Subject: Mobile robot for machine-tending cells

Hello,

We build small cells in which parts are loaded, tested and packed. Our customers want one robot to serve several machines. We need a six-axis collaborative arm on a wheeled, self-driving base, 300 a year.

The arm must carry 5 kg at a reach of at least 800 mm from the shoulder axis, and at least 650 mm beyond the front of the base. It should return to a taught point within 0.1 mm while the base stands. We would like 120°/s from every joint. It must stand free with full load at full reach in any direction, because we can't fix anything to customers' floors.

Aisles are tight. Keep the base, with everything on it, within 750 × 550 mm, and the whole robot under 130 kg for our loading ramp. It should travel at 0.8 m/s, turn on the spot, cross 5 mm floor edges between jobs and run an 8-hour shift on one charge. It works indoors on flat floors. The arm sees dust and coolant splash, so IP54 there.

People walk around it. It must stop for them, with the stop functions to PL d (ISO 13849-1), and the arm must not drop if power fails.

Fixed interfaces: the tool face is ISO 9409-1-50-4-M6. Our grippers take 24 V, up to 0.5 A, through an eight-pole M8 plug. Our control cabinet stands on the floor of the cell and feeds the arm by cable with 48 V DC, 40 A at most, and CAN. The gripper and the cabinet are not part of your work.

The robots will be built in a mid-sized machine-building shop with turning, milling, sheet metal, welding and assembly. It has regular suppliers for forgings, castings, extrusions, plastics and rubber, gears, springs, printed parts, electronics, heat treatment and coatings.

Regards,
Head of cell engineering

# The design

**What the brief turns into**

The hard case is 5 kg held straight out from a narrow base. The links beyond the shoulder weigh about 15.6 kg, centred 0.44 m out, which gives 67.3 N m. The payload adds 5 × 9.81 × 0.8865 = 43.5 N m. So the shoulder carries 111 N m, or 117 with the load's centre 100 mm beyond the tool face, and the base must resist the same moment in every direction.

**Reaching out of a narrow base without tipping**

1. **Arm at the front.** Its axis stands 151 mm behind the bumper's front, so a reach of 886.5 mm leaves 735 mm ahead of the robot. An arm over the wheel axle would leave 533 mm and miss the 650.

2. **Two front casters, set wide.** A single front caster would save parts. But the robot would tip about the line from it to the point where a rocker's two wheels carry the load, about 90 mm from the centre of gravity. At an estimated 117 kg that holds 1,148 N × 0.09 m = 103 N m, less than the load's 111. The casters stand at ±151 mm, 245 mm ahead of the axle.

3. **Weight low down.** The chassis is a 15 mm steel plate of about 21 kg, and the 20 kg battery stands directly on it. I estimate 173 N m of hold-down rearward, the weakest direction, so at least 173 − 117 = 56 N m remain.

**Keeping the driven wheels loaded**

4. **Two driven wheels on a 390 mm track.** Opposite speeds turn the base on the spot. Steered wheels would need extra motors and room. Each hub motor gives 8 N m continuously and 20 N m at peak. At 680°/s on a 170 mm tyre it makes 1.0 m/s.

5. **Rockers instead of springs.** Six wheels on a rigid chassis would lift the tyres at a floor edge, and springs would let the base nod under the arm. Each driven wheel therefore shares a 20 mm steel rocker with a rear caster. The pivot lies 110 mm behind the axle and 46 mm above the floor. A tyre's push then takes only about 46/248, less than a fifth of itself, off that tyre. Chassis and bulkhead stop the rocker at ±4°.

6. **Drive with the arm folded.** A 75 mm caster needs 0.576 of its load as push to climb 5 mm. Folded, that is 0.576 × 363 = 209 N, and the 50 mm rear casters need 0.75 × 319 = 239 N, against 0.7 × (460 − 44) = 291 N of grip, where 44 N is what the push takes off the tyres (wheel loads estimated). Upright, the front casters need about 272 N against 0.7 × (399 − 50) = 244 N, which fails.

**Six joints from two modules**

7. **One large module for J1 to J3, one small one for J4 to J6.** A third size for the elbow would save some mass, but would add another set of castings, mouldings and spares. Two sizes give 900 a year of each.

8. **Strain wave gears.** A planetary gear with 1 arcminute of play would move the tool by 0.26 mm at full reach. An absolute 20-bit encoder on each output resolves 2π × 886.5 / 2²⁰ = 0.005 mm there.

| Axis | Needs | Motor × ratio × 0.8 | Gear, average / repeated peak |
|---|---|---|---|
| J1 | about 3 N m at its permitted acceleration | 130 N m, peak 207 | 140 / 217 N m |
| J2 | up to 117 N m | the same | the same |
| J3 | about 51 N m | the same | the same |
| J4 | about 13 N m | 24 N m, peak 34 | 39 / 54 N m |
| J5, J6 | up to about 10 N m | the same | the same |

The large motor gives 1.37 N m through 120:1, the small one 0.3 N m through 100:1. At 3,000 rpm the joints turn at 150 and 180°/s.

9. **One crossed roller bearing per output.** It takes tilting and thrust in at most 15 mm of length. At J1 the outstretched arm tilts it with up to 117 N m, a roller load of about 2 × 117 / 0.066 = 3.5 kN, besides the arm's weight.

10. **T-shaped cast housings.** The output leaves one end of the barrel, the electronics sit at the other, and a side branch carries the next piece. The large barrel has a 4.5 mm wall.

11. **Keyhole couplings.** Ten screws stand in one half. The other half drops over their heads and twists by 10°, and a spanner tightens them from the side. A joint changes without opening its neighbour. At 3.5 N m each M4 clamps with about 4.4 kN, so friction holds 10 × 4.4 kN × 0.15 × 49 mm = 320 N m, above the 207 N m peak.

**Holding the arm when power fails**

12. **A pin brake with a slip clutch.** Without current, a sprung pin drops into a star wheel on the rotor shaft. A rigid star would shock the gear at speed, so it slips between two bronze washers: 2 × 0.18 × 230 N × 17.2 mm = 1.42 N m, or 171 N m at the joint. Shims set it to 168–175 N m, at least 1.4 times the shoulder's load and below the gear's 217.

**Links and wires**

13. **Tubes beside each other.** The upper arm is an 88 × 4 mm tube, the forearm 74 × 3 mm, both 6061-T6. At the upper tube's bored ends, 207 N m gives about 11 MPa. A cast elbow sets the forearm 121.5 mm aside, so the tubes pass with 40 mm between them. Pins in the bonded laps keep J2, J3 and J4 parallel.

14. **Four wires through the joint centres.** Two carry 48 V and two carry CAN. They run in a standing PTFE liner inside the turning steel sleeve, so they rub on no moving metal. The supply is 4 mm² up to J3. A 10 A fuse there feeds the thinner wrist wires.

15. **Sealing.** A rubber band and an acetal ring close each output gap, and a foam gasket lies under each cap.

**Stopping for people**

16. A safety lidar looks forward through a slot in the shell, and a pressure-sensitive edge runs right round the base. On the front alone it would leave the back and the rear three quarters of the sides to run into people unfelt. The lidar ramps wheels and arm down under power. The edge or the stop button does the same, then removes power half a second later.

**Making**

- Housings and elbow: A356, sand cast with stock on the machined faces, then machined and painted.
- Flanges, gear rings, motor carriers, shafts and tool end: turned, then milled or drilled. Pilots that must agree are cut in one chucking.
- Caps: moulded PC-ABS with 1.5° draft.
- Shells: ABS sheet drawn over a form with 1.2° draft, then routed.
- Chassis, deck, walls, brackets, rockers and the stop button's post: laser-cut steel, bent or machined where needed. The frame is welded, then powder coated.
- Display bezel: sintered nylon.
- Bought: gears, motors, bearings, encoders, brake solenoids, hub motors, casters, battery, lidar, computer and wheel drive.

**Assembly and service**

1. Build each motor with its shaft. Fit gear ring and output bearing to the housing, true the ring and screw the circular spline down over the cup. Lower the motor last, turning its wave generator into the cup.
2. Add output flange, cable sleeve, brake, encoders and board.
3. Weld the frame. Fit casters, rockers, electronics and battery.
4. Fit lower shell, lidar, bumper and upper shell. Wire from above, lead the stop button's cable up through the deck, then screw on the deck.
5. Bolt down the foot and build the arm outward, feeding the wires at every coupling. Caps go on last.

Hatches reach the fuses and electronics with the arm in place. The battery needs the deck off, and the arm stands on it.

**Check against the brief**

- 5 kg at 800 mm: reach met, 886.5 mm, but not level across the stop button's post. The load asks an estimated 117 N m of the 130 N m rated; the motor's heat in its closed housing is to be worked out and tested.
- 650 mm ahead of the base: met, 735 mm.
- Return within 0.1 mm: to be tested.
- 120°/s at every joint: **missed on this base**. The modules can do it, but J2 is held to 45°/s, so that its brake catches the arm early if power fails, and J1 to 30°/s with full load at full reach, so that the base stays put. Would the buyer accept this?
- Standing free: 56 N m in hand by estimate; to be tested.
- 750 × 550 mm: met, 686 × 492 mm over the bumper, and under 700 mm long with the arm folded for driving.
- 130 kg: not shown yet. A piece-by-piece estimate comes to 117 kg, over the 104 kg budget, and the second lidar and ballast come on top; to be weighed.
- 0.8 m/s and turning on the spot: met, 1.0 m/s.
- 5 mm edges: to be tested, and only with the arm folded.
- 8-hour shift: 2.4 kWh allows 300 W on average, and computer, lidar, lamps and display take about 40 W, and the second lidar 10 W more; to be tested.
- IP54 arm: to be tested.
- Stopping for people, to PL d: **missed behind the base and close beside its rear three quarters**, where the edge feels a person only on contact and no safety lidar looks. A second safety lidar must look backward; the power board and the rear hatch have to make room, and a place that keeps the fuses in reach is still to be found. In front, lidar and relay are rated for it; the complete functions are to be validated.
- No drop without power: holding margin 1.4, but an arm moving down at 90°/s would run on by an estimated 10°. J2 is therefore held to 45°/s, which cuts the clutch's slip to about 10° × (45/90)² = 2.5°; what the arm falls before the pin catches its star comes on top. Both are to be tested.
- Tool face: met, four M6 threads on a 50 mm circle. Cabinet supply: 48 V and CAN met; all six motors at their rating take (3 × 430 + 3 × 95) / 48 = 33 A of the 40 A before losses, which are to be added. Gripper supply: laid out for 24 V and 0.5 A through an eight-pole M8 socket; to be tested.
- 300 a year: each process is the shop's own or a regular supplier's; the hours per robot are to be worked out.

Weak spots, none of them accepted yet:
- The large gear's life is rated at 87 N m, so long work at full reach shortens it, at a steady 117 N m to (87/117)³ = 0.41. The buyer must tell us the duty, from which the life is to be worked out.
- A power failure at speed may rock the base, at 90°/s by about 1.5°. J2's 45°/s only shortens this: at any speed the clutch slips at up to 175 N m, against 173 N m of hold-down. So a wheel can lift, and ballast must keep it down: each kilogram over the front casters adds 9.81 × 0.355 = 3.5 N m. Its mass is to be settled within what the second lidar leaves of the 130 − 117 = 13 kg.
- The lidar doesn't cover the rear, so backing is held to 0.15 m/s until the second one is fitted.
- On the deck itself the stop button would be only 0.36 m above the floor, short of the 0.6 m it needs, so a steel post holds it at 0.62 m. That is above the shoulder's 0.45 m, so the controller keeps the arm off the post, and the base parks with it away from the work.
- Contact is judged from motor current, not from a torque sensor. Whether this keeps the forces on people within ISO/TS 15066, and to PL d, must be calculated and measured before release; if not, the joints need torque sensors.

**Still blind behind**

The model that follows has only the front lidar, and no ballast. Both hold up its release, and so does the buyer's answer on speed, which isn't in yet.

design.py (build123d, millimetres) builds the pieces and their assembly, and ends with product, the parts list, where each made piece names the folder of its shop programs. Its other words: bodies: what moves as one, the first standing still; joins: how the copies of a body hold; joints: a tree, each at 0 in the pose drawn; holds_by: the pair that keeps a setting, or hand, or load; stops: copies that meet at the end of a range; couples: gears, screws, belts and cables; rolls: how it runs on the floor; springs: their two ends; cables: drawn only; order: each copy with the way it comes from, and how far; show: about six seconds of the product at work; along: threaded on before the wire is fixed; yearly: how many are made in a year; spec: the ratings, loads, sizes and flows of such a product; drives: what moves each axis; tools: tool points with their payload; unit: two parts of one bought reducer or screw. Part 1 of 4:

FILE: design.py
"""Six-axis 5 kg cobot arm on a differential-drive base."""
import math
from functools import cache
from types import SimpleNamespace as Sizes

from build123d import *


# ---------------------------------------------------------------- axes
DECK_TOP = 330
ARM_X, ARM_Y = 37, -202
ARM_TURN = -4
SHOULDER_HEIGHT, UPPER_ARM, FOREARM = 122, 408, 376
ELBOW_OFFSET, TOOL_OFFSET = 121.5, 94
TRAVEL, TOOL_TRAVEL = 175, 360

# ---------------------------------------------------------------- fits and threads
LEAD, BREAK = 0.5, 0.3  # lead-in chamfer, broken edge
PLATE_BREAK = 0.4  # on the cut edges of deck and chassis
PILOT_PLAY, SPIGOT_PLAY, BOND_PLAY, RUNNING_PLAY = 0.04, 0.1, 0.1, 0.3  # on the diameter
GEAR_PLAY, MOTOR_PLAY = 0.03, 0.05  # mean play of the pilots: H7/h7 for gear ring and circular spline, H7/g7 for the motor carrier
GROUND_PLAY = 0.01  # between ground steel faces
DOWEL_GRIP, DOWEL_PLAY = 0.02, 0.1  # a dowel is tight in one piece and free in the others
SEAT_GRIP, SHRINK_GRIP, RUBBER_GRIP, BAND_GRIP = 0.012, 0.09, 0.4, 0.8  # interference on the diameter
SHIM = 0.1  # diamond-coated friction shims in the gear's torque path
PITCH = {2: 0.4, 2.5: 0.45, 3: 0.5, 4: 0.7, 5: 0.8, 6: 1, 8: 1.25}
CLEAR = {2: 2.2, 2.5: 2.7, 3: 3.4, 4: 4.5, 5: 5.5, 6: 6.6, 8: 9}
COUNTERBORE = {3: 6, 4: 7.5}
SINK = 2.28  # countersink for ISO 10642, in diameters

# ---------------------------------------------------------------- joint modules
# A module's axis is z, with the output below and the cap above; its branch points along x from z = 0.
LARGE = Sizes(
    name="Large", barrel=118, neck=114, nose=63, gap=9, branch=68.5, blend=5, rim=45, crease=(2, 30),
    top=81, cap=113, cap_wall=2.5, crown=101, facet=31, cap_grooves=15,
    spigot=109, recess=4.5, bolt=4, bolt_length=14, washer=(8, 0.8), bolt_circle=98, keyhole=8.6, locator=2.5, ring=3.5,
    bore=109, web=6, web_bore=67, rib=2.5, rib_rings=(17, 40, 52.5), window=(20, 38),
    roller=(35, 95, 15), roller_pitch=66, inner_circle=45, outer_circle=83, count=8, roller_sink=4.4,
    ratio=120, spline=85, spline_wide=10, spline_circle=75, spline_count=16, cup=63, cup_length=34,  # size 25 gear
    cup_boss=40, cup_bore=20, cup_circle=30, cup_bolt=6,  # the size 25 cup's own boss
    hub_screw=12, cup_screw=12, roller_screw=25, spline_screw=20, grip=6, dowel=35,
    carrier=100, carrier_pilot=88, motor_circle=103, motor_screw=(2.5, 10),
    stator=85, stack=18, winding=7, rotor=51, rotor_bore=36, plate=4, nest=(50, 4), post_circle=92.5,
    bearing=(30, 42, 7), preload=(36, 1.5, 220), seal=(30, 37, 4), steady=(15, 24, 5), shaft_bore=16.5, sleeve_bore=12, sleeve_flange=32, liner=(10.5, 11.5),
    small=3, small_circle=23.5, wave_screw=12, seat=28, flats=26, clip=(26.6, 1.5), clutch=(40, 2.2, 230), wave_strip=0.5, preload_strip=0.4, waves=4,
    disc=42, disc_high=3.5, star=(44, 54, 2), coil=(20, 12), pin=5, mount=(35, 9.5),
    board=104, board_flat=6.5, spacer=22, post=35, inlet=33, outlet=20, lead_circle=66, plug_face=46,
    pitch=7.62, terminal=(12, 14), entry=4.5, amps=41, wire=3.2, phase=1.8,
)
WRIST = Sizes(
    name="Wrist", barrel=78, neck=75, nose=45, gap=10, branch=47.5, blend=4, rim=31, crease=(3, 18),
    top=60, cap=75.5, cap_wall=2, crown=65, facet=16, cap_grooves=0,
    spigot=71.5, recess=4, bolt=3, bolt_length=12, washer=(6, 0.6), bolt_circle=62, keyhole=6.8, locator=2, ring=5,
    bore=71, web=5, web_bore=47, rib=1.8, rib_rings=(11, 25.5, 34), window=(18, 24),
    roller=(20, 70, 12), roller_pitch=41.5, inner_circle=28, outer_circle=57, count=6, roller_sink=3.3,
    ratio=100, spline=60, spline_wide=6.5, spline_circle=54, spline_count=12, cup=43, cup_length=26.5,  # size 17 gear
    cup_boss=27.2, cup_bore=10, cup_circle=19, cup_bolt=5,  # the size 17 cup's own boss
    hub_screw=12, cup_screw=10, roller_screw=20, spline_screw=12, grip=5, dowel=28,
    carrier=64, carrier_pilot=62, motor_circle=66, motor_screw=(2, 8),
    stator=50, stack=11, winding=3, rotor=29, rotor_bore=21, plate=3, nest=(30, 2), post_circle=57,
    bearing=(17, 26, 5), preload=(22, 1.2, 60), seal=(17, 23, 3), steady=(8, 12, 3.5), shaft_bore=9, sleeve_bore=6.4, sleeve_flange=20, liner=(5.6, 6.2),
    small=2, small_circle=13, wave_screw=8, seat=15, flats=14, clip=(14.3, 1), clutch=(22, 1.1, 74), wave_strip=0.4, preload_strip=0.3, waves=3,
    disc=26, disc_high=2.8, star=(23, 30, 1.5), coil=(15, 10), pin=3, mount=(21.5, 7.3),
    board=68, board_flat=3.5, spacer=16, post=30, inlet=20.5, outlet=15.5, lead_circle=39, plug_face=29,
    pitch=3.5, terminal=(7, 8), entry=4, amps=17, wire=1.8, phase=1.3,
)
COUPLING_SCREWS, COUPLING_START, TWIST = 10, 15, 10
LIP, BAND, RING_STEP, RING_GAP = 1.5, 1.2, 1.5, 0.2
LOCATOR_DEPTH, LOCATOR_LENGTH, LOCATOR_FLAT = 2.2, 6, 0.3
SLANT, BEAD, BEAD_HIGH, CAP_BEAD = 14, 0.8, 3, 2
GASKET_FREE, GASKET = 3, 2  # closed-cell foam, squeezed by a third
CREASE_SLOPE = 0.6
RIB_SPOKES, WINDOW_START = 12, 3
DRAFT = 1.5
CROWN_HIGH, CROWN_FLARE, CROWN_NOTCH, FACET_SLOPE, CAP_POCKET, GROOVE_PITCH = 2.5, 1.5, 9, 15, 6.6, 5
SLEEVE_RECESS, SLEEVE_FLANGE, PILOT, PLATE_PILOT, CUP_FLOOR = 5, 2, 2.5, 2, 3
STUD, POST_FLATS = 10, 5
POST_ANGLE, SPACER_ANGLE = 30, 90
BRAKE_ANGLE, MOTOR_HEAD_ANGLE, OUTPUT_HEAD_ANGLE = 300, 120, 60
LEAD_SLOT, CARRIER_FLAT = (13, 7), 1.5  # these let the motor's and the bus's plug through
MOTOR_FOOT = Sizes(thick=4, flats=3, apart=8, clear=0.2)  # two screws at each of the carrier's flats; it stands clear of the spline
PRELOAD_WASHERS = 3  # nested wave in wave, so that they share the load: 950 MPa (wrist 790)
LINER = Sizes(wall=1, lip=0.7, neck=1.5, flare=1, past=1)  # the plastic tube round the wires, and its grommet in the board
FUSED_OUTLET = (0, 30)  # on the large board, for the wrist's thinner wires
PLATE_DOWEL = Sizes(d=3, long=8, deep=5, angle=180)
STAR_TEETH, BRAKE_STROKE, BRAKE_SPRING, MOUNT_FOOT = 6, 3.8, 5, 1.5  # the pin goes 3.1 in between the teeth
WAVE_PRESS, CLUTCH_WASHER, LINING = 0.2, 0.5, 1
ENCODER = Sizes(gap=0.5, hub=4, screw=3, angle=255)  # each ring runs clear; the output's has a hub with a set screw
BOARD, PLUG_HIGH, PLUG_APART, PIN_BACK = 1.6, 8, 4.5, 4
HEAVY_PITCH, POWER_PITCH, BUS_PITCH, BUS_WIRE = LARGE.pitch, WRIST.pitch, 1.5, 1.2
BUS_PLUG = (5.5, 4, 6)  # its free half, 5.4 across corners, passes the wrist's liner
PIN_HOLE = {POWER_PITCH: 1.5, HEAVY_PITCH: 2.4}
EDGE_PLUGS = {  # no two alike; they look outward from under the board, where the housing's rim is lowest
    "signal plug": Sizes(angle=120, size=(14, 4, 6)),
    "motor plug": Sizes(angle=180, size=(10.5, 6, 8)),
    "brake plug": Sizes(angle=240, size=(6.5, 4.5, 6)),
}
MOTOR_LEAD_ANGLE = EDGE_PLUGS["motor plug"].angle

for j in (LARGE, WRIST):
    j.reach = j.nose + j.gap
    j.z_face = -j.reach - j.recess
    j.z_heads = -j.reach + LIP
    j.z_roller = -j.nose - 3
    j.z_web = j.z_roller + j.roller[2]
    j.z_gear = j.z_web + j.web
    j.z_hub, j.z_ring = j.z_roller - SHIM, j.z_gear + SHIM
    j.z_carrier = j.z_web + j.cup_length
    j.z_spline = j.z_carrier - j.spline_wide
    j.z_dowel = (j.z_gear + j.z_carrier - j.dowel) / 2
    j.z_shaft = j.z_carrier - PILOT
    j.z_front = j.z_carrier + j.seal[2] + 1.5
    j.z_floor = j.z_front + j.bearing[2]
    j.z_stack = j.z_floor + 1 + j.winding
    j.z_under = j.z_stack + j.stack + j.winding + 1
    j.z_rear = j.z_under - j.nest[1]
    j.z_preload = j.z_rear + j.bearing[2]
    j.z_plate = j.z_under + PLATE_PILOT
    j.z_deck = j.z_plate + j.plate
    j.z_clutch = j.z_deck + j.disc_high + 2 * ENCODER.gap
    j.z_star = j.z_clutch + LINING
    j.z_wave = j.z_star + j.star[2] + LINING
    j.z_clip = j.z_wave + j.clutch[1] + CLUTCH_WASHER
    j.z_end = j.z_clip + 2.5 * j.clip[1]
    j.z_dial = j.z_end + ENCODER.gap
    j.z_sleeve = j.z_dial + j.disc_high + ENCODER.hub
    j.z_board = j.z_deck + j.spacer
    j.z_post = j.z_deck + j.post
    j.z_mouth = j.z_face + SLEEVE_RECESS - SLEEVE_FLANGE
    j.z_hub_heads = j.z_roller + j.grip - j.hub_screw
    j.z_pilot, j.z_seat = j.z_carrier + MOTOR_FOOT.clear, j.z_carrier + PILOT
    j.z_foot = j.z_seat + MOTOR_FOOT.thick
    j.z_dome = max(j.z_sleeve + ENCODER.gap, j.z_board + BOARD + LINER.lip)
    j.z_neck = j.z_dome + 2 * LINER.wall + LINER.neck
    j.motor_foot = j.bore - 1
    j.band_seat = j.neck - 2.2
    j.engaged = j.bolt_length - j.washer[1] - j.recess - LIP
    j.sleeve_circle = (j.sleeve_flange + j.steady[0]) / 2
    j.dial_hub = j.steady[0] + 2 * ENCODER.screw
    j.board_hole = j.dial_hub + 2 * (ENCODER.gap + LINER.wall)

# ---------------------------------------------------------------- links
FOOT = Sizes(flange=172, thick=10, bore=90, circle=146, dowel=6, dowel_angle=160, slot=8, socket_z=26, socket_thread=20, socket=26, seat=55, high=SHOULDER_HEIGHT - LARGE.reach)
FOOT_TURN = 180  # of the coupling: puts the locating screw opposite the socket
UPPER_TUBE = Sizes(d=88, wall=4, length=UPPER_ARM - 2 * (LARGE.branch + LIP), lap=30)  # wall and lap
COLLAR = Sizes(high=24, top=99, wall=2, bore=86.2)
BEND = Sizes(rise=67.5, run=ELBOW_OFFSET - LARGE.reach, fullness=2.25, wall=5, ring=16, mouth=88, seat=64, lap=18)
SEAM, FLANGE_RING, FLANGE_SCREW = 3, 8, 18
KEY = Sizes(d=3, long=6, proud=1, back=6, way=1.2)  # a pin in each bonded lap runs in a keyway, and sets J2, J3 and J4 parallel
FLANGE_NECK = Sizes(d=52, bore=44, shoulder=1.5, band=3.5, band_bore=70)
FOREARM_TUBE = Sizes(d=74, wall=3, length=FOREARM - BEND.rise - WRIST.branch - FLANGE_RING - 2 * SEAM - FLANGE_NECK.shoulder, lap=25)  # wall and lap
TOOL = Sizes(ring=9, ring_bore=46, room=54, ledge=14.5, well=38, deep=17, socket_z=9, socket_seat=36.5, board=52, board_circle=45, board_angles=(70, 180, 290))
TOOL.length = TOOL_OFFSET - WRIST.reach - TOOL.ring
TOOL_RELIEF = Sizes(deep=1, pad=5, corner=4.5)  # in the ledge under the tool board
FACE = Sizes(boss=63, high=6, circle=50, recess=31.5, deep=6.5, thread=6, engaged=8, dowel=6)  # ISO 9409-1-50-4-M6

# ---------------------------------------------------------------- base
DECK = Sizes(wide=410, long=576, radius=105, thick=10, screw=(183, 205), button=(148, -5), dust_cap=(149, -125))
STOP_SPOT = (-165, 100)  # on the deck behind the upper arm, where it is seen and struck from every side
STOP_POST = Sizes(high=270, wide=50, back=38, tip=28, foot=86, screws=[(-14, -70), (14, -70)])  # of the deck's plate; lifts the button from 0.36 m above the floor to over 0.6
SHELL_WALL, SHELL_RADIUS, SHELL_DRAFT = 3, 125, 1.2
UPPER = Sizes(bottom=205, half=223.5, front=-308, rear=308, rake=9.5, edge=12, ledge=8, opening=524, gusset=(145, 180))
DECK_SEAT = Sizes(under=0.2, beside=0.5)  # routed clear of the deck, which so bears on its steel supports alone
LOWER = Sizes(bottom=54, shelf=152, top=UPPER.bottom - 1.5, half=226, front=-331, rear=310.5, edge=8, slot=-207, rim=13)
SCOOP = Sizes(top=292, bottom=232, wide=168, radius=22)
SCREEN = Sizes(wide=94, high=64, thick=3, z=260, rim=2, proud=5, screw=36, cable=10)
SONAR = Sizes(x=78.5, rear_x=70, z=303, pitch=23, hole=14, can=16)
LIDAR = Sizes(y=-268, side=106, base=70, high=116.5, head=76, screw=40, thread=9)
LAMP = Sizes(z=185, long=110, high=16, proud=14, screw=45, thread=8.5, cable=6)
PANEL = Sizes(pitch=44, z=262, hole=22.3, proud=3, behind=30)  # reset button, release switch and two sockets, all inside the skirt's outline
DECK_PLUG = Sizes(behind=42, thread=12, engaged=8, long=26)  # M12 (IEC 61076-2-101), under each button of the deck
HATCH = Sizes(z=145, opening=(164, 76), cover=(188, 100), screws=(150, 89), radius=10)  # to the fuses and the power board
SIDE_HATCH = Sizes(z=261, opening=(326, 78), cover=(350, 102), screws=(240, 91), radius=10)  # to the units on the shelves, with the arm in place
CHASSIS = Sizes(z=70, thick=15, half=217, front=-319, rear=303, radius=115, arch=(130, -95, 145), notch=(101, -30, 62), tab=30, tab_x=77)
FLOOR = CHASSIS.z + CHASSIS.thick
FRAME = Sizes(thick=4, radius=4, bay=186, half=196, top=300, flange=31, wall=90, shelf=196, edge=205)
SUPPORT = Sizes(d=18, neck=13, hole=14, high=DECK_TOP - DECK.thick - FRAME.top)  # the upper shell lies on its shoulder, under the deck
RAIL = Sizes(z=27, high=25, thick=10, half=223, front=-330, rear=309.5, radius=120, seam=1, rubber=13, bracket_x=60, bracket_y=(-187, 171), cable_x=95, cable=6)
BRACKET = Sizes(thick=5, wide=30, leg=34, drop=41, hole=23)
CASTER = Sizes(plate=62, holes=48, wide=25.6, crown=3)
FRONT_CASTER = Sizes(at=(151, -245), turn=36, wheel=75, high=100, trail=20)  # as far out as shell and bumper allow
REAR_CASTER = Sizes(at=(166, 232), turn=0, wheel=50, high=CHASSIS.z, trail=16)
BRIDGE = Sizes(thick=6, radius=8, span=102, wide=64, notch=46)  # carries a front caster over a notch in the chassis
PAD = Sizes(thick=10, screws=24, screw=20)
WHEEL = Sizes(d=170, wide=50, x=170, axle=16, flats=14)
# Each swing arm is a rocker between a driven wheel and a rear caster, so all six wheels keep their load on a ramp or over a sill.
# Its pivot hangs low under the chassis, where a tyre's push takes little load off that tyre.
SWING = Sizes(x=140, thick=20, pivot=(110, 46), level=109, beam=36, boss=24, eye=22, travel=(-4, 4))
PIVOT = Sizes(start=50, d=25, journal=20, running=0.1, bush=24, long=25, collar=2, play=0.3, washer=25)  # pressed in, the bush closes by 0.04
LUG = Sizes(x=(58, 116), thick=10, wide=44)
BATTERY = Sizes(size=(168, 320, 210), y=15, foam=10, pad=7, strap=40, strap_y=100, sheet=3, leg=101, foot=26, screw=117, hole=4.8)
END_STOP = Sizes(wide=120, high=20, thick=10, play=1)
POWER_BOARD = Sizes(size=(200, 70), at=(0, 245), holes=(190, 60), middle=(-6, 5), spacer=15)  # a fifth post stands between the fuses
POWER_PLUGS = {"battery": (0, -26), "drive": (77, -26), "converter": (-45, -26), "charger": (-45, 26)}
CONTROL_PLUGS = {"relay": (47, 28), "button": (15, 28), "lamps": (-15, 28), "supply": (-78, 10)}
CONTROL_POLES = {"relay": 6, "button": 2, "lamps": 4, "supply": 5}  # none fits another's socket
POWER_PLUG_HIGH = 14
UNITS = {  # place, case and distance between the screws
    "Computer": Sizes(at=(-152, -85, FRAME.shelf), size=(96, 150, 50), holes=(70, 164)),
    "Converter": Sizes(at=(-165, 135, FRAME.shelf), size=(58, 60, 24), holes=(36, 74)),
    "Wheel drive": Sizes(at=(152, -85, FRAME.shelf), size=(96, 150, 31), holes=(70, 164)),
    "Safety relay": Sizes(at=(165, 135, FRAME.shelf), size=(46, 60, 70), holes=(36, 74)),
    "Inertial sensor": Sizes(at=(-142, 48, FRAME.shelf), size=(36, 20, 14), holes=(24, 34)),
}
SHELF_HOLE = Sizes(at=[(114, 25), (114, 50)], d=12)
WINDOWS = [(0, 135, 150, 60), (-150, 250, 60, 56), (150, 250, 60, 56), (0, 245, 150, 60)]  # in a bulkhead: x, z, wide, high

X, Y, Z = Vector(1, 0, 0), Vector(0, 1, 0), Vector(0, 0, 1)
UP = (Align.CENTER, Align.CENTER, Align.MIN)
DOWN = (Align.CENTER, Align.CENTER, Align.MAX)
FLIP = Rot(180, 0, 0)


# ================================================================ features
def tan(angle):
    return math.tan(math.radians(angle))


def polar(circle, angle):
    return circle / 2 * math.cos(math.radians(angle)), circle / 2 * math.sin(math.radians(angle))


def pattern(circle, count, start=0):
    return [polar(circle, start + 360 * k / count) for k in range(count)]


def corners(wide, long, at=(0, 0)):
    return [(at[0] + a * wide / 2, at[1] + b * long / 2) for a, b in ((-1, -1), (1, -1), (1, 1), (-1, 1))]


def above(spots, z):
    """Places on a face that looks up."""
    return [Pos(x, y, z) for x, y in spots]


def below(spots, z):
    """Places on a face that looks down."""
    return [Pos(x, y, z) * FLIP for x, y in spots]


def facing(origin, normal, x_dir=None):
    return Plane(origin, x_dir=x_dir, z_dir=normal).location


def contour(steps, inside=False):
    """One side of a turned section as (diameter, z). A step is (diameter, from, to) and the chamfers of its free corners."""
    way, points = (2 if inside else -2), []
    for d, low, high, *edges in steps:
        first, last = (*edges, 0, 0)[:2]
        points += [(d + way * first, low), (d, low + first)] if first else [(d, low)]
        points += [(d, high - last), (d + way * last, high)] if last else [(d, high)]
    return points


def spun(points, mode=Mode.ADD):
    """Revolves a half section of (diameter, z) about z."""
    with BuildSketch(Plane.XZ) as section:
        Polygon(*[(d / 2, z) for d, z in points], align=None)
    revolve(section.sketch, Axis.Z, mode=mode)


def turned(outside, inside=()):
    """Revolves the steps of a turned piece."""
    outer = contour(outside)
    inner = contour(inside, True) or [(0, outer[0][1]), (0, outer[-1][1])]
    spun(outer + inner[::-1])


def thread_depths(d, engaged):
    """How deep a blind hole is tapped and drilled for a screw that goes in so far."""
    return round(engaged + 1.6 * PITCH[d], 1), round(engaged + 3.4 * PITCH[d], 1)


def tapped(d, engaged):
    """A blind tapped hole at each current place."""
    thread, drilled = thread_depths(d, engaged)
    core = round(d - PITCH[d], 2)
    with BuildPart() as cutter:
        spun([(0, 0.5), (d, 0.5), (d, -thread), (core, -thread), (core, -drilled), (0, -drilled - core / 2 * tan(20))])
    add(cutter.part, mode=Mode.SUBTRACT)


def drilled(d, depth):
    """A plain hole down from each current place."""
    Cylinder(d / 2, depth, align=DOWN, mode=Mode.SUBTRACT)


def countersunk(d, depth):
    drilled(CLEAR[d], depth)
    Cone(d / 2, SINK * d / 2, (SINK - 1) * d / 2, align=DOWN, mode=Mode.SUBTRACT)


def hexagon(flats, low, high, mode=Mode.ADD):
    with BuildSketch(Plane.XY.offset(low)) as outline:
        RegularPolygon(flats / 2, 6, major_radius=False)
    extrude(outline.sketch, high - low, mode=mode)


def slab(wide, long, radius, low, high, at=(0, 0), mode=Mode.ADD):
    with BuildSketch(Plane.XY.offset(low)) as outline:
        with Locations(at):
            RectangleRounded(wide, long, radius)
    extrude(outline.sketch, high - low, mode=mode)


def break_outline(plate):
    """Chamfers the cut outline of a plate on both faces."""
    chamfer([edge for face in plate.faces().filter_by(Axis.Z) for edge in face.outer_wire().edges()], PLATE_BREAK)


def make_ring(bore, outside, low, high, edge=0):
    with BuildPart() as ring:
        turned([(outside, low, high, edge, edge)], [(bore, low, high, edge, edge)])
    return ring.part


# ================================================================ keyhole coupling
def coupling_spots(j, turn=0):
    return pattern(j.bolt_circle, COUPLING_SCREWS, COUPLING_START + turn)


def locator_place(j):
    """Seat of the radial locating screw, from the middle of a socket's rim."""
    return facing((j.neck / 2 - LOCATOR_FLAT, 0, -LOCATOR_DEPTH), X, Z)


def coupling_socket(j, rim, through=0):
    """The fixed half of a coupling: centring recess, ten threads, and the locating screw's seat."""
    with BuildPart() as recess:
        spun([(0, 0), (0, -j.recess), *contour([(j.spigot, -j.recess, 0, 0, BREAK)], True)])
    add(rim * recess.part, mode=Mode.SUBTRACT)
    with Locations([rim * place for place in above(coupling_spots(j), -j.recess)]):
        drilled(j.bolt, through) if through else tapped(j.bolt, j.engaged)
    with Locations(rim * locator_place(j)):
        drilled(CLEAR[j.locator], (j.neck - j.spigot) / 2)
        Cylinder(j.locator + 0.5, 2, align=UP, mode=Mode.SUBTRACT)


def locator_thread(j, z_rim):
    with Locations(facing((j.spigot / 2, 0, z_rim - LOCATOR_DEPTH), X)):
        tapped(j.locator, locator_engaged(j))


def locator_engaged(j):
    return LOCATOR_LENGTH + LOCATOR_FLAT - (j.neck - j.spigot) / 2


def keyholes(j, z_rim, lip=LIP):
    """The turning half of a coupling: ten keyholes and the locating screw's thread."""
    with BuildSketch(Plane.XY.offset(z_rim - j.recess)) as slots:
        with BuildLine(mode=Mode.PRIVATE) as path:
            CenterArc((0, 0), j.bolt_circle / 2, COUPLING_START, TWIST)
        with PolarLocations(0, COUPLING_SCREWS):
            SlotArc(path.edge(), CLEAR[j.bolt])
        with Locations(coupling_spots(j, TWIST)):
            Circle(j.keyhole / 2)
    extrude(slots.sketch, j.recess + lip, dir=Z, mode=Mode.SUBTRACT)
    locator_thread(j, z_rim)


# ================================================================ made pieces of a joint
def rim_plane(j, lift=0):
    """The slanted joint between housing and cap."""
    return Plane(Pos(0, 0, j.rim) * Rot(0, -SLANT, 0)).offset(lift)


def branch_rim(j):
    return facing((j.branch, 0, 0), X, Z)


@cache
def housing_skin(name, stock=0):
    """The solid outside of a housing, with stock on the two faces that are machined."""
    j = LARGE if name == LARGE.name else WRIST
    with BuildPart() as waist:  # what the saddle-shaped step takes off the barrel's output end
        low, high = -j.nose - stock, j.crease[1] - j.nose + 5
        with Locations((0, 0, low)):
            Cylinder(j.barrel / 2 + 0.2, high - low, align=UP)
        for z in (low, high):
            with BuildSketch(Plane.XY.offset(z)):
                along, across = (j.neck / 2 + CREASE_SLOPE * (z + j.nose - start) for start in j.crease)
                with Locations((0.8 * j.blend, 0)):  # runs clear of the branch's blend
                    Ellipse(along + 0.8 * j.blend, across, rotation=180)
        loft(ruled=True, mode=Mode.SUBTRACT)
        Cylinder(j.neck / 2, 4 * j.nose, rotation=(0, 0, 180), mode=Mode.SUBTRACT)
    with BuildPart() as bead:
        Cylinder(j.barrel / 2 + BEAD, 4 * j.nose, rotation=(0, 0, 180))
        split(bisect_by=rim_plane(j, -BEAD_HIGH))
        chamfer(bead.edges().filter_by(GeomType.ELLIPSE), BEAD / 2)
    with BuildPart() as skin:
        Cylinder(j.barrel / 2, 4 * j.nose, rotation=(0, 0, 180))
        with BuildSketch(Plane.YZ):
            Circle(j.neck / 2)
        extrude(amount=j.branch + stock)
        fillet([e for e in skin.edges() if e.geom_type not in (GeomType.LINE, GeomType.CIRCLE)], j.blend)
        add(bead.part)
        split(bisect_by=rim_plane(j), keep=Keep.BOTTOM)
        split(bisect_by=Plane.XY.offset(low))
        add(waist.part, mode=Mode.SUBTRACT)
    return skin.part


def housing_pockets(j, out):
    """The cells between the ribs of the side flange and the wire window, up to x = out."""
    hub, middle, outer = j.rib_rings
    across = Plane((0, 0, 0), x_dir=Z, z_dir=X)
    with BuildPart() as pockets:
        with BuildSketch(across):
            Circle(outer)
            Circle(middle + j.rib / 2, mode=Mode.SUBTRACT)
            with PolarLocations(j.bolt_circle / 2, COUPLING_SCREWS, COUPLING_START):
                Rectangle(outer - hub, 2.2 * j.bolt, mode=Mode.SUBTRACT)
            fillet(vertices(), 1.2)
        with BuildSketch(across):
            Circle(middle - j.rib / 2)
            Circle(hub + j.rib / 2, mode=Mode.SUBTRACT)
            with PolarLocations(middle / 2, RIB_SPOKES):
                Rectangle(middle, j.rib, mode=Mode.SUBTRACT)
            Polygon((0, 0), polar(4 * middle, -360 / RIB_SPOKES * 2), polar(4 * middle, 360 / RIB_SPOKES * 2), align=None, mode=Mode.SUBTRACT)
            fillet(vertices(), 1)
        with BuildSketch(across):
            Circle(middle - j.rib / 2)
            Polygon((1.5, 0), polar(4 * middle, -57), polar(4 * middle, 57), align=None, mode=Mode.INTERSECT)
            Circle(hub - j.rib / 2)
        extrude(amount=out, dir=X)
        Cylinder(j.barrel / 2, 2 * j.neck, rotation=(0, 0, 180), mode=Mode.SUBTRACT)
        with BuildSketch(across):
            with Locations(((WINDOW_START + j.window[1]) / 2, 0)):
                RectangleRounded(j.window[1] - WINDOW_START, j.window[0], 5)
        extrude(amount=out)
        Cylinder(j.bore / 2, 2 * j.neck, rotation=(0, 0, 180), mode=Mode.SUBTRACT)
    return pockets.part


def dowel_spot(j):
    """One dowel clocks housing, shim, gear ring, circular spline and motor carrier."""
    return [polar(j.spline_circle, 180 / j.count)]


def make_housing(j):
    with BuildPart() as room:
        steps = [(j.roller[1], -j.nose, j.z_web, LEAD), (j.web_bore, j.z_web, j.z_gear, 0, BREAK), (j.bore, j.z_gear, j.top)]
        spun([(0, -j.nose), *contour(steps, True), (0, j.top)])
    with BuildPart() as housing:
        add(housing_skin(j.name))
        add(room.part, rotation=(0, 0, 180), mode=Mode.SUBTRACT)
        add(housing_pockets(j, j.branch), mode=Mode.SUBTRACT)
        coupling_socket(j, branch_rim(j))
        with Locations(below(pattern(j.outer_circle, j.count), j.z_web)):
            drilled(CLEAR[j.bolt], j.web)
        with Locations(below(dowel_spot(j), j.z_web)):
            drilled(j.bolt + DOWEL_PLAY, j.web)
    return housing.part


def cap_body(j, inset):
    """The cap's drafted drum and raised crown, which slope away on one side; inset by the wall it is the room inside, with corners of half the wall."""
    side = lambda z: j.cap / 2 - inset - (z - j.rim) * tan(DRAFT)
    shoulder, crown = j.top - CROWN_HIGH - inset, j.crown / 2 - 0.4 * inset
    facet = Plane(Pos(0, j.facet, j.top) * Rot(-FACET_SLOPE, 0, 0)).offset(-inset)
    with BuildPart() as boss:
        with Locations((0, 0, j.top - inset)):
            Cone(crown + 5 * CROWN_FLARE, crown, 5 * CROWN_HIGH, align=DOWN)
        split(bisect_by=facet, keep=Keep.BOTTOM)
        if inset:
            fillet([e for e in boss.edges() if e.geom_type != GeomType.LINE and e.center().Z > shoulder - 3 * CROWN_HIGH], inset / 2)
        split(bisect_by=Plane.XY.offset(shoulder))
        with BuildSketch(Plane.XY.offset(shoulder)):  # a notch round each screw
            with PolarLocations(j.post_circle / 2 + 5, 3, POST_ANGLE):
                SlotCenterToCenter(10, CROWN_NOTCH + 1.6 * inset)
        extrude(amount=2 * CROWN_HIGH, taper=-15, mode=Mode.SUBTRACT)
    with BuildPart() as drum:
        Cone(side(0), side(shoulder), shoulder, align=UP)
        split(bisect_by=facet, keep=Keep.BOTTOM)
        fillet([e for e in drum.edges() if e.geom_type != GeomType.LINE and e.center().Z > j.rim], max(3 - inset, inset / 2))
        add(boss.part)
    return drum.part


def cap_room(j):
    with BuildPart() as room:
        add(cap_body(j, j.cap_wall))
        with BuildSketch(Plane.XY.offset(j.z_post)):
            with PolarLocations(j.post_circle / 2 + 0.5, 3, POST_ANGLE):
                SlotCenterToCenter(1, CAP_POCKET + 1.6 * j.cap_wall)
        extrude(amount=10, taper=-DRAFT, mode=Mode.SUBTRACT)
    return room.part


def make_cap(j):
    with BuildPart() as bead:
        Cone(j.barrel / 2 + BEAD + j.rim * tan(1), j.barrel / 2 + BEAD - j.rim * tan(1), 2 * j.rim, align=UP)
        split(bisect_by=rim_plane(j, GASKET + CAP_BEAD), keep=Keep.BOTTOM)
        fillet(bead.edges().filter_by(GeomType.ELLIPSE), 0.7)
    with BuildPart() as cap:
        add(cap_body(j, 0))
        add(bead.part)
        split(bisect_by=rim_plane(j, GASKET))
        add(cap_room(j), mode=Mode.SUBTRACT)
        with Locations(above(pattern(j.post_circle, 3, POST_ANGLE), j.z_post + j.cap_wall)):
            Cone(CAP_POCKET / 2, CAP_POCKET / 2 + 10 * tan(DRAFT), 10, align=UP, mode=Mode.SUBTRACT)
            drilled(CLEAR[3], j.cap_wall)
        for k in range(j.cap_grooves):  # fine ribbing of the crown
            x = (k - (j.cap_grooves - 1) / 2) * GROOVE_PITCH
            with Locations((x, 0, j.top)):
                Box(1.5, 2 * math.sqrt((j.post_circle / 2 - 7) ** 2 - x * x), 0.3, align=DOWN, mode=Mode.SUBTRACT)
    return cap.part


def make_cap_gasket(j):
    stretch = 1 / math.cos(math.radians(SLANT))
    with BuildPart() as gasket:
        with BuildSketch():
            Ellipse((j.barrel / 2 + 0.5) * stretch, j.barrel / 2 + 0.5)
            Ellipse((j.bore / 2 + 0.3) * stretch, j.bore / 2 + 0.3, mode=Mode.SUBTRACT)
        extrude(amount=GASKET_FREE)
    return gasket.part


def output_flange_steps(j):
    top, floor = j.z_roller + PILOT, j.z_face + SLEEVE_RECESS
    return ([(j.spigot - SPIGOT_PLAY, j.z_face, 0.2 - j.reach, LEAD), (j.band_seat, 0.2 - j.reach, j.z_heads),
             (j.roller_pitch - 2, j.z_heads, j.z_hub, 0, BREAK), (j.roller[0] - PILOT_PLAY, j.z_hub, top, 0, LEAD)],
            [(j.sleeve_flange + 0.4, j.z_face, floor, BREAK), (j.steady[0] + PILOT_PLAY, floor, top, LEAD)])


def make_output_flange(j):
    with BuildPart() as flange:
        turned(*output_flange_steps(j))
        keyholes(j, -j.reach)
        with Locations(below(pattern(j.inner_circle, j.count), j.z_face)):
            CounterBoreHole(CLEAR[j.bolt] / 2, COUNTERBORE[j.bolt] / 2, j.z_hub_heads - j.z_face)
        with Locations(below(pattern(j.sleeve_circle, 3, 30), j.z_face + SLEEVE_RECESS)):
            tapped(2, 6 - SLEEVE_FLANGE)
    return flange.part


def sliding_ring_steps(j):
    """It turns with the band, and forms a labyrinth with the bearing and the housing's nose."""
    low, top = -j.nose - j.ring, -j.nose - RING_GAP
    return ([(j.band_seat, low, low + RING_STEP, BREAK), (j.neck, low + RING_STEP, top)], [(j.roller[1] + RUNNING_PLAY, low, top, 0, BREAK)])


def make_sliding_ring(j):
    with BuildPart() as ring:
        turned(*sliding_ring_steps(j))
    return ring.part


def band_span(j):
    return 0.1 - j.reach, RING_STEP - j.nose - j.ring - 0.1


def make_band(j):
    with BuildPart() as band:
        turned([(j.band_seat + 2 * BAND, *band_span(j), 0, BREAK)], [(j.band_seat - BAND_GRIP, *band_span(j))])
    return band.part


def gear_ring_steps(j):
    """Its spigot, the spline's seat and the motor's are cut in one chucking."""
    low, collar, mouth = j.z_gear - PILOT, j.z_spline - 1, j.z_spline + PILOT
    return ([(j.web_bore - GEAR_PLAY, low, j.z_ring, BREAK), (j.carrier, j.z_ring, collar, LEAD), (j.motor_foot, collar, j.z_seat, LEAD, BREAK)],
            [(j.cup + 1.2, low, j.z_spline, 0, BREAK), (j.spline + GEAR_PLAY, j.z_spline, mouth, 0, BREAK), (j.carrier_pilot, mouth, j.z_seat, 0, BREAK)])


def motor_spots(j):
    half = math.degrees(math.asin(MOTOR_FOOT.apart / j.motor_circle))
    return pattern(j.motor_circle, MOTOR_FOOT.flats, -half) + pattern(j.motor_circle, MOTOR_FOOT.flats, half)


def spline_spots(j):
    return pattern(j.spline_circle, j.spline_count, 180 / j.spline_count)


def roller_engaged(j):
    return j.roller_screw + j.roller_sink - j.roller[2] - j.web


def gear_ring_threads(j):
    """From above, for the circular spline and for the motor: places, size, length engaged."""
    return [(above(spline_spots(j), j.z_spline), j.bolt, j.spline_screw - j.spline_wide), (above(motor_spots(j), j.z_seat), j.motor_screw[0], j.motor_screw[1] - MOTOR_FOOT.thick)]


def make_gear_ring(j):
    with BuildPart() as ring:
        turned(*gear_ring_steps(j))
        for places, d, engaged in gear_ring_threads(j):
            with Locations(places):
                tapped(d, engaged)
        with Locations(below(pattern(j.outer_circle, j.count), j.z_ring)):
            tapped(j.bolt, roller_engaged(j))
        with Locations(below(dowel_spot(j), j.z_ring)):
            drilled(j.bolt - DOWEL_GRIP, j.z_spline - j.z_ring)
    return ring.part


def motor_carrier_steps(j):
    """Its spigot and foot, the bearing's seat and the stator's are cut in one chucking."""
    return ([(j.carrier_pilot - MOTOR_PLAY, j.z_pilot, j.z_seat, BREAK), (j.motor_foot, j.z_seat, j.z_foot, BREAK, BREAK), (j.carrier, j.z_foot, j.z_plate, 0, BREAK)],
            [(j.seal[0] + 2, j.z_pilot, j.z_carrier + 1), (j.seal[1], j.z_carrier + 1, j.z_front, 0, BREAK),
             (j.bearing[1], j.z_front, j.z_floor, 0, BREAK), (j.stator - 2, j.z_floor, j.z_stack), (j.stator, j.z_stack, j.z_plate, 0, LEAD)])


def stud_spots(j):
    return pattern(j.post_circle, 3, POST_ANGLE) + pattern(j.post_circle, 3, SPACER_ANGLE)


def plate_dowel_spot(j):
    return [polar(j.post_circle, PLATE_DOWEL.angle)]


def carrier_flats(j):
    """The key's way down to the motor screws. The wires rise beside the one that faces the branch."""
    with Locations((0, 0, j.z_foot)), PolarLocations(j.carrier / 2, MOTOR_FOOT.flats):
        Box(2 * CARRIER_FLAT, j.carrier / 2, j.z_deck - j.z_foot, align=UP, mode=Mode.SUBTRACT)


def dowel_depth(j):
    return j.z_dowel + j.dowel - j.z_carrier + 0.5


def make_motor_carrier(j):
    with BuildPart() as carrier:
        turned(*motor_carrier_steps(j))
        carrier_flats(j)
        with Locations(below(spline_spots(j), j.z_carrier)):
            drilled(COUNTERBORE[j.bolt], j.bolt + LEAD)
        with Locations(below(motor_spots(j), j.z_seat)):
            drilled(CLEAR[j.motor_screw[0]], MOTOR_FOOT.thick)
        with Locations(below(dowel_spot(j), j.z_carrier)):
            drilled(j.bolt + DOWEL_PLAY, dowel_depth(j))
        with Locations(above(stud_spots(j), j.z_plate)):
            tapped(3, STUD - j.plate)
        with Locations(above(plate_dowel_spot(j), j.z_plate)):
            drilled(PLATE_DOWEL.d - DOWEL_GRIP, PLATE_DOWEL.deep + 0.5)
    return carrier.part


def end_plate_steps(j):
    """Under its lip nested wave washers preload both rotor bearings, by more than the wave generator's thrust of 170 N (wrist 40).
    A shock can lift the rotor by 0.3 until they lie flat; it has 0.5 of room."""
    lip = j.z_preload + j.preload[1]
    return ([(j.nest[0], j.z_rear, j.z_under, BREAK), (j.stator - PILOT_PLAY, j.z_under, j.z_plate, LEAD), (j.carrier, j.z_plate, j.z_deck, BREAK, BREAK)],
            [(j.bearing[1], j.z_rear, lip, BREAK), (j.preload[0], lip, j.z_deck)])


def mount_spots(j):
    """The two screws of the brake and of each read head."""
    r, side = j.mount
    half = math.degrees(math.atan2(side, r))
    return [polar(2 * math.hypot(r, side), angle + s * half) for angle in (BRAKE_ANGLE, MOTOR_HEAD_ANGLE, OUTPUT_HEAD_ANGLE) for s in (-1, 1)]


def lead_place(j):
    return Rot(0, 0, MOTOR_LEAD_ANGLE) * Pos(j.lead_circle / 2, 0, j.z_deck)


def lead_slot(grow=0):
    with BuildSketch() as slot:
        SlotOverall(LEAD_SLOT[0] + grow, LEAD_SLOT[1] + grow, rotation=90)
    return slot.sketch


def make_end_plate(j):
    with BuildPart() as plate:
        turned(*end_plate_steps(j))
        carrier_flats(j)
        for spots, d in ((stud_spots(j), CLEAR[3]), (mount_spots(j), j.small), (plate_dowel_spot(j), PLATE_DOWEL.d + DOWEL_PLAY)):
            with Locations(above(spots, j.z_deck)):
                Hole(d / 2)
        extrude(lead_place(j) * lead_slot(), j.z_under - j.z_deck, mode=Mode.SUBTRACT)
    return plate.part


def rotor_shaft_steps(j):
    journal, shoulder, seat = j.bearing[0] + SEAT_GRIP, j.bearing[0] + 2, j.z_end - j.steady[2]
    return ([(journal, j.z_shaft, j.z_floor, BREAK), (shoulder, j.z_floor, j.z_floor + 1), (j.rotor_bore + 3, j.z_floor + 1, j.z_stack - 0.5, BREAK),
             (j.rotor_bore - PILOT_PLAY, j.z_stack - 0.5, j.z_rear - 1, 0, BREAK), (shoulder, j.z_rear - 1, j.z_rear), (journal, j.z_rear, j.z_clutch, 0, BREAK),
             (j.seat, j.z_clutch, j.z_end, 0, BREAK)],
            [(j.shaft_bore, j.z_shaft, seat), (j.steady[1] - SEAT_GRIP, seat, j.z_end, 0, BREAK)])


def clip_groove(j):
    """Diameter, from and to of the groove for a DIN 471 ring. The wave spring holds the ring against its upper wall."""
    return j.clip[0], j.z_clip - 0.1, j.z_clip + j.clip[1]


def wave_engaged(j):
    return j.wave_screw - (j.z_shaft - j.z_spline)


def make_rotor_shaft(j):
    root, low, high = clip_groove(j)
    with BuildPart() as shaft:
        turned(*rotor_shaft_steps(j))
        add(make_ring(root, j.rotor, low, high), mode=Mode.SUBTRACT)
        with Locations((0, 0, j.z_clutch)), PolarLocations(j.flats / 2 + 2, 2):  # these drive the friction washers
            Box(4, j.seat, j.z_end - j.z_clutch, align=UP, mode=Mode.SUBTRACT)
        with Locations(below(pattern(j.small_circle, 4), j.z_shaft)):
            tapped(j.small, wave_engaged(j))
    return shaft.part


def cable_sleeve_steps(j):
    """It slides in its bearing."""
    return [(j.steady[0] - GROUND_PLAY, j.z_mouth, j.z_sleeve, 0, BREAK)], [(j.sleeve_bore, j.z_mouth, j.z_sleeve, BREAK, BREAK)]


def make_cable_sleeve(j):
    with BuildPart() as sleeve:
        turned(*cable_sleeve_steps(j))
    return sleeve.part


def sleeve_flange_steps(j):
    top = j.z_mouth + SLEEVE_FLANGE
    return [(j.sleeve_flange, j.z_mouth, top, 0, BREAK)], [(j.steady[0] + 0.1, j.z_mouth, top)]


def make_sleeve_flange(j):
    with BuildPart() as flange:
        turned(*sleeve_flange_steps(j))
        with Locations(below(pattern(j.sleeve_circle, 3, 30), j.z_mouth)):
            countersunk(2, SLEEVE_FLANGE)
    return flange.part


def make_brake_star(j):
    """A wave spring clamps it between two bronze washers on the shaft's shoulder. It holds a standing joint, and slips only if power fails at speed.
    The clutch washer is chosen on the bench until a torque key reads 1.4 to 1.46 N m (wrist 0.25), whatever the friction from 0.13 to 0.3."""
    root, tip, thick = j.star
    with BuildPart() as star:
        with BuildSketch():
            Circle(root / 2)
            with PolarLocations(root / 2, STAR_TEETH, BRAKE_ANGLE + 180 / STAR_TEETH):
                RectangleRounded(tip - root, 2.6 * thick, 0.6)
            Circle((j.seat + RUNNING_PLAY) / 2, mode=Mode.SUBTRACT)
        extrude(amount=thick)
    return star.part


def make_friction_washer(j):
    with BuildPart() as washer:
        with BuildSketch():
            Circle(j.clutch[0] / 2)
            with BuildSketch(mode=Mode.SUBTRACT):
                Circle(j.seat / 2 + 0.1)
                Rectangle(j.flats + 0.2, j.clutch[0], mode=Mode.INTERSECT)
        extrude(amount=LINING)
    return washer.part


def pin_holes(at, turn, count, pitch=POWER_PITCH):
    """The holes of a power connector, in a board's sketch."""
    with Locations(Pos(*at) * Rot(0, 0, turn)), GridLocations(pitch, 1, count, 1):
        Circle(PIN_HOLE[pitch] / 2, mode=Mode.SUBTRACT)


def plug_spots(j):
    """Power and bus plugs on a drive board: the pair by the branch, then the pair by the sleeve."""
    return {"power": [(j.inlet, -j.pitch - 1), (0, -j.outlet)], "bus": [(j.inlet, PLUG_APART), (0, j.outlet)]}


def edge_pins(j, role):
    """Middle and direction of an edge plug's row of pins."""
    angle = EDGE_PLUGS[role].angle
    return polar(2 * (j.plug_face - PIN_BACK), angle), angle - 90


def make_drive_board(j):
    with BuildPart() as board:
        with BuildSketch():
            Circle(j.board / 2)
            with Locations((j.board / 2, 0)):
                Rectangle(2 * j.board_flat, j.board, mode=Mode.SUBTRACT)
            with PolarLocations(j.post_circle / 2 + 5, 3, POST_ANGLE):
                SlotCenterToCenter(10, POST_FLATS + 2.5, mode=Mode.SUBTRACT)
            with Locations(pattern(j.post_circle, 3, SPACER_ANGLE)):
                Circle(1.6, mode=Mode.SUBTRACT)
            Circle(j.board_hole / 2, mode=Mode.SUBTRACT)
            for at, turn in zip(plug_spots(j)["power"], (90, 0)):
                pin_holes(at, turn, 2, j.pitch)
            pin_holes(*edge_pins(j, "motor plug"), 3)
            if j is LARGE:
                pin_holes(FUSED_OUTLET, 0, 2)
        extrude(amount=BOARD)
    return board.part


# ================================================================ bought pieces of a joint
def raceway(j, play):
    middle = j.z_roller + j.roller[2] / 2
    return [(j.roller_pitch + play + grow, z) for grow, z in ((0, j.z_roller), (0, middle - 2), (4, middle), (0, middle + 2), (0, j.z_web))]


def make_roller_outer(j):
    with BuildPart() as ring:
        spun(contour([(j.roller[1], j.z_roller, j.z_web, LEAD, LEAD)]) + raceway(j, 0.04)[::-1])
        with Locations(below(pattern(j.outer_circle, j.count), j.z_roller)):
            CounterBoreHole(CLEAR[j.bolt] / 2, COUNTERBORE[j.bolt] / 2 + 0.25, j.roller_sink)
    return ring.part


def cup_spots(j):
    return pattern(j.cup_circle, j.count, 180 / j.count)


def roller_threads(j):
    """The inner ring's blind threads for the flange and for the cup: size, spots, from, to."""
    return [(j.bolt, pattern(j.inner_circle, j.count), j.z_roller, j.z_roller + j.grip + 1.5),
            (j.cup_bolt, cup_spots(j), j.z_web, j.z_web + CUP_FLOOR - j.cup_screw - 1.5 * PITCH[j.cup_bolt])]


def make_roller_inner(j):
    """As on output bearings for cup gears, it has a spigot for the cup's boss and a recess for the flange."""
    top, floor = j.z_web + PILOT, j.z_roller + PILOT + 0.3
    with BuildPart() as ring:
        spun(raceway(j, -0.04) + contour([(j.cup_bore - GROUND_PLAY, j.z_web, top, 0, BREAK)])
             + contour([(j.roller[0], j.z_roller, floor, LEAD), (j.steady[0] + 0.4, floor, top, BREAK)], True)[::-1])
        for d, spots, start, end in roller_threads(j):
            with Locations(above(spots, max(start, end))):
                drilled(d, abs(end - start))
    return ring.part

def make_flexspline(j):
    floor, top = j.z_web + CUP_FLOOR, j.z_carrier - 0.5
    with BuildPart() as cup:  # cup and cam are oval, and drawn round
        turned([(j.cup_boss, j.z_web, floor - 0.6), (j.cup, floor - 0.6, top, BREAK)], [(j.cup_bore, j.z_web, floor, BREAK), (j.cup - 1.2, floor, top)])
        with Locations(above(cup_spots(j), floor)):
            drilled(CLEAR[j.cup_bolt], CUP_FLOOR)
    return cup.part


def make_shim(j, bore, outside, spots):
    with BuildPart() as shim:
        with BuildSketch():
            Circle(outside / 2)
            Circle(bore / 2 + 0.2, mode=Mode.SUBTRACT)
            with Locations(spots):
                Circle(CLEAR[j.bolt] / 2, mode=Mode.SUBTRACT)
        extrude(amount=SHIM)
    return shim.part


def make_hub_shim(j):
    return make_shim(j, j.roller[0], j.inner_circle + 2 * j.bolt, pattern(j.inner_circle, j.count))


def make_web_shim(j):
    return make_shim(j, j.web_bore, j.outer_circle + 2 * j.bolt, pattern(j.outer_circle, j.count) + dowel_spot(j))


def make_circular_spline(j):
    with BuildPart() as ring:
        add(make_ring(j.cup + 0.1, j.spline, j.z_spline, j.z_carrier, BREAK))
        with Locations(above(spline_spots(j) + dowel_spot(j), j.z_carrier)):
            Hole(CLEAR[j.bolt] / 2)
    return ring.part


def make_wave_generator(j):
    top = j.z_carrier - 0.5
    with BuildPart() as cam:  # its hub is an Oldham coupling, drawn as one with the cam
        turned([(j.cup - 1.3, j.z_spline, top, LEAD, BREAK)], [(j.shaft_bore, j.z_spline, j.z_shaft), (j.bearing[0] + PILOT_PLAY, j.z_shaft, top, 0, BREAK)])
        with Locations(below(pattern(j.small_circle, 4), j.z_spline)):
            drilled(CLEAR[j.small], j.z_shaft - j.z_spline)
    return cam.part


def make_stator(j):
    low, high = j.z_stack, j.z_stack + j.stack
    with BuildPart() as stator:  # stack and end windings
        turned([(j.stator - 3, low - j.winding, low, 1), (j.stator + SHRINK_GRIP, low, high, BREAK, BREAK), (j.stator - 3, high, high + j.winding, 0, 1)],
               [(j.rotor + 3, low - j.winding, low, 1), (j.rotor + 1, low, high), (j.rotor + 3, high, high + j.winding, 0, 1)])
    return stator.part


def make_rotor(j):
    return make_ring(j.rotor_bore, j.rotor, j.z_stack - 0.5, j.z_stack + j.stack + 0.5, BREAK)


def make_shaft_seal(j):
    bore, outside, wide = j.seal
    with BuildPart() as seal:
        spun([(bore + 0.2, 0), (bore + 1.6, 0), (bore + 2.4, wide - 1), (outside - 2, wide - 1), (outside - 2, 0), (outside - 0.6, 0),
              (outside + 0.25, BREAK), (outside + 0.25, wide), (bore + 1.2, wide), (bore - RUBBER_GRIP, 0.6)])
    return seal.part


def make_motor_encoder_ring(j):
    """A magnetic ring on a hub, pressed on behind the rear bearing's inner ring and drawn off with it."""
    low = j.z_deck + ENCODER.gap
    with BuildPart() as ring:
        turned([(j.bearing[0] + 2.6, j.z_preload, low), (j.disc, low, low + j.disc_high)], [(j.bearing[0], j.z_preload, low + j.disc_high, 0.2)])
    return ring.part


def set_screw_place(j):
    return Rot(0, 0, ENCODER.angle) * facing((j.dial_hub / 2, 0, j.z_sleeve - ENCODER.hub / 2), X)


def make_output_encoder_ring(j):
    high = j.z_dial + j.disc_high
    with BuildPart() as ring:
        turned([(j.disc, j.z_dial, high), (j.dial_hub, high, j.z_sleeve)], [(j.steady[0], j.z_dial, j.z_sleeve, BREAK)])
        with Locations(set_screw_place(j)):
            drilled(j.small, ENCODER.screw + 1)
    return ring.part


def make_circlip(j):
    root, thick = j.clip
    with BuildPart() as clip:  # DIN 471
        turned([(root + 4.6 * thick, 0, thick)], [(root, 0, thick)])
        with Locations((0, root / 2)):
            Box(2 * thick, root / 2, 4 * thick, mode=Mode.SUBTRACT)
    return clip.part


def wave_washer(j, bore, outside, high, strip, nested=1):
    """high: the room for all that are nested. The top crests are drawn a little into what they press on."""
    swing = (high + WAVE_PRESS - nested * strip) / 2
    with BuildPart() as wave:
        for k in range(13):
            with BuildSketch(Plane.XZ.rotated((0, 0, 30 * k / j.waves))):
                with Locations((bore / 2, swing * (1 - math.cos(math.radians(30 * k))))):
                    Rectangle((outside - bore) / 2, strip, align=Align.MIN)
        loft()
    with BuildPart() as spring:
        with PolarLocations(0, j.waves):
            add(wave.part)
    return spring.part


def make_wave_spring(j):
    return wave_washer(j, j.seat + 0.5, *j.clutch[:2], j.wave_strip)


def make_preload_spring(j):
    return wave_washer(j, j.preload[0], j.bearing[1] - 0.5, j.preload[1], j.preload_strip, PRELOAD_WASHERS)


def make_clutch_washer(j):
    return make_ring(j.seat + 0.1, j.clutch[0], 0, CLUTCH_WASHER)


def mount_foot(j):
    r, side = j.mount
    slab(2.4 * j.small, 2 * side + 2.2 * j.small, 1, 0, MOUNT_FOOT, (r, 0))
    with Locations((r, side, MOUNT_FOOT), (r, -side, MOUNT_FOOT)):
        drilled(CLEAR[j.small], MOUNT_FOOT)


def make_read_head(j, low, high, top):
    """Reads a magnetic ring's rim between two heights over the end plate."""
    r, nose = j.mount[0], j.disc / 2 + 0.5
    with BuildPart() as head:
        mount_foot(j)
        slab(7, j.coil[1], 1, 0, top, (r, 0))
        slab(r - nose, j.coil[1] - 2, 0.5, low, high, ((r + nose) / 2, 0))
    return head.part


def make_motor_encoder_head(j):
    return make_read_head(j, ENCODER.gap, j.disc_high, j.small + 4.5)


def make_output_encoder_head(j):
    low = j.z_dial - j.z_deck
    return make_read_head(j, low, low + j.disc_high, low + j.disc_high)


def brake_axis(j):
    """At the tip of the drawn-back brake pin, pointing outward."""
    return facing((j.star[1] / 2 + 0.7, 0, j.z_star + j.star[2] / 2 - j.z_deck), X)


def make_brake_solenoid(j):
    long, wide = j.coil
    with BuildPart() as frame:
        mount_foot(j)
        slab(long, wide, 1, 0, 2 * brake_axis(j).position.Z, (brake_axis(j).position.X + 1 + long / 2, 0))
        with Locations(brake_axis(j)):
            Cylinder(j.pin / 2 + 0.04, long, align=UP, mode=Mode.SUBTRACT)
    return frame.part


def make_brake_pin(j):
    with BuildPart() as pin:
        turned([(j.pin, 0, j.coil[0] - BRAKE_SPRING, BREAK)])
    return pin.part


def make_cable_bush(hole, wall, length, barb=0.8):
    with BuildPart() as bush:
        lip = [(hole + 1, -length - barb, -length, BREAK)] if barb else []
        turned([*lip, (hole + RUBBER_GRIP, -length, 0), (hole + 2, 0, 1)], [(hole - 2 * wall, -length - barb, 1, 0, BREAK)])
    return bush.part


def make_lead_bush(j):
    """Slit along one end, so that it goes round the leads behind their plug."""
    thick = j.z_deck - j.z_under
    with BuildPart() as bush:
        for grow, low, high in ((1, -thick - 0.8, -thick), (RUBBER_GRIP, -thick, 0), (2, 0, 1)):
            extrude(Pos(0, 0, low) * lead_slot(grow), high - low)
        extrude(lead_slot(-1.5), 2 * thick, both=True, mode=Mode.SUBTRACT)
        with Locations((0, LEAD_SLOT[0] / 2)):
            Box(0.2, LEAD_SLOT[1], 4 * thick, mode=Mode.SUBTRACT)
    return bush.part


def make_board_grommet(j):
    """It sits in the board's centre hole, spans the turning encoder hub and grips the liner."""
    low, top, grip = j.z_board, j.z_board + BOARD, j.liner[1] - RUBBER_GRIP / 2
    room, flange, groove, neck = j.board_hole - 2 * LINER.wall, j.board_hole + 2 * LINER.lip, j.board_hole + RUBBER_GRIP / 2, j.liner[1] + 2 * LINER.wall
    with BuildPart() as grommet:
        spun([(room, low - LINER.lip), *contour([(flange, low - LINER.lip, low, BREAK), (groove, low, top), (flange, top, j.z_dome + LINER.lip)]),
              (neck, j.z_neck - LINER.neck), (neck, j.z_neck), (grip, j.z_neck), (grip, j.z_dome), (room, j.z_dome)])
    return grommet.part


def make_cable_liner(j):
    """It stands still with the board while the steel sleeve turns round it, so the wires touch no metal and bend over no moving edge."""
    (bore, outside), low, top = j.liner, j.z_mouth - LINER.past, j.z_neck + LINER.flare
    with BuildPart() as liner:
        spun([(bore, low), (outside, low), (outside, j.z_neck), (outside + 2 * LINER.flare, top), (bore + 2 * LINER.flare, top), (bore, j.z_neck)])
    return liner.part


def make_terminal(j):
    deep, high = j.terminal
    with BuildPart() as terminal:
        slab(deep, 2 * j.pitch + 0.6, 0.4, 0, high)
        for y in (-j.pitch / 2, j.pitch / 2):  # wire from the side, screw from above
            with Locations(facing((deep / 2, y, j.entry), X), Pos(0, y, high)):
                drilled(j.wire + 0.8, 1)
    return terminal.part


def make_plug(long, wide, high):
    with BuildPart() as plug:  # a board socket and its latched, keyed plug as one piece
        slab(wide, long, 0.4, 0, 0.65 * high)
        slab(wide - 1, long - 1, 0.3, 0.65 * high, high)
        with Locations((wide / 2 - 0.5, 0, 0.65 * high)):
            Box(1, long / 3, 0.25 * high, align=UP)
    return plug.part


# ================================================================ standard parts
def shank(d, length):
    tip = min(0.12 * d, 0.6)
    return [(0, -length), (d - 2 * tip, -length), (d, tip - length)]
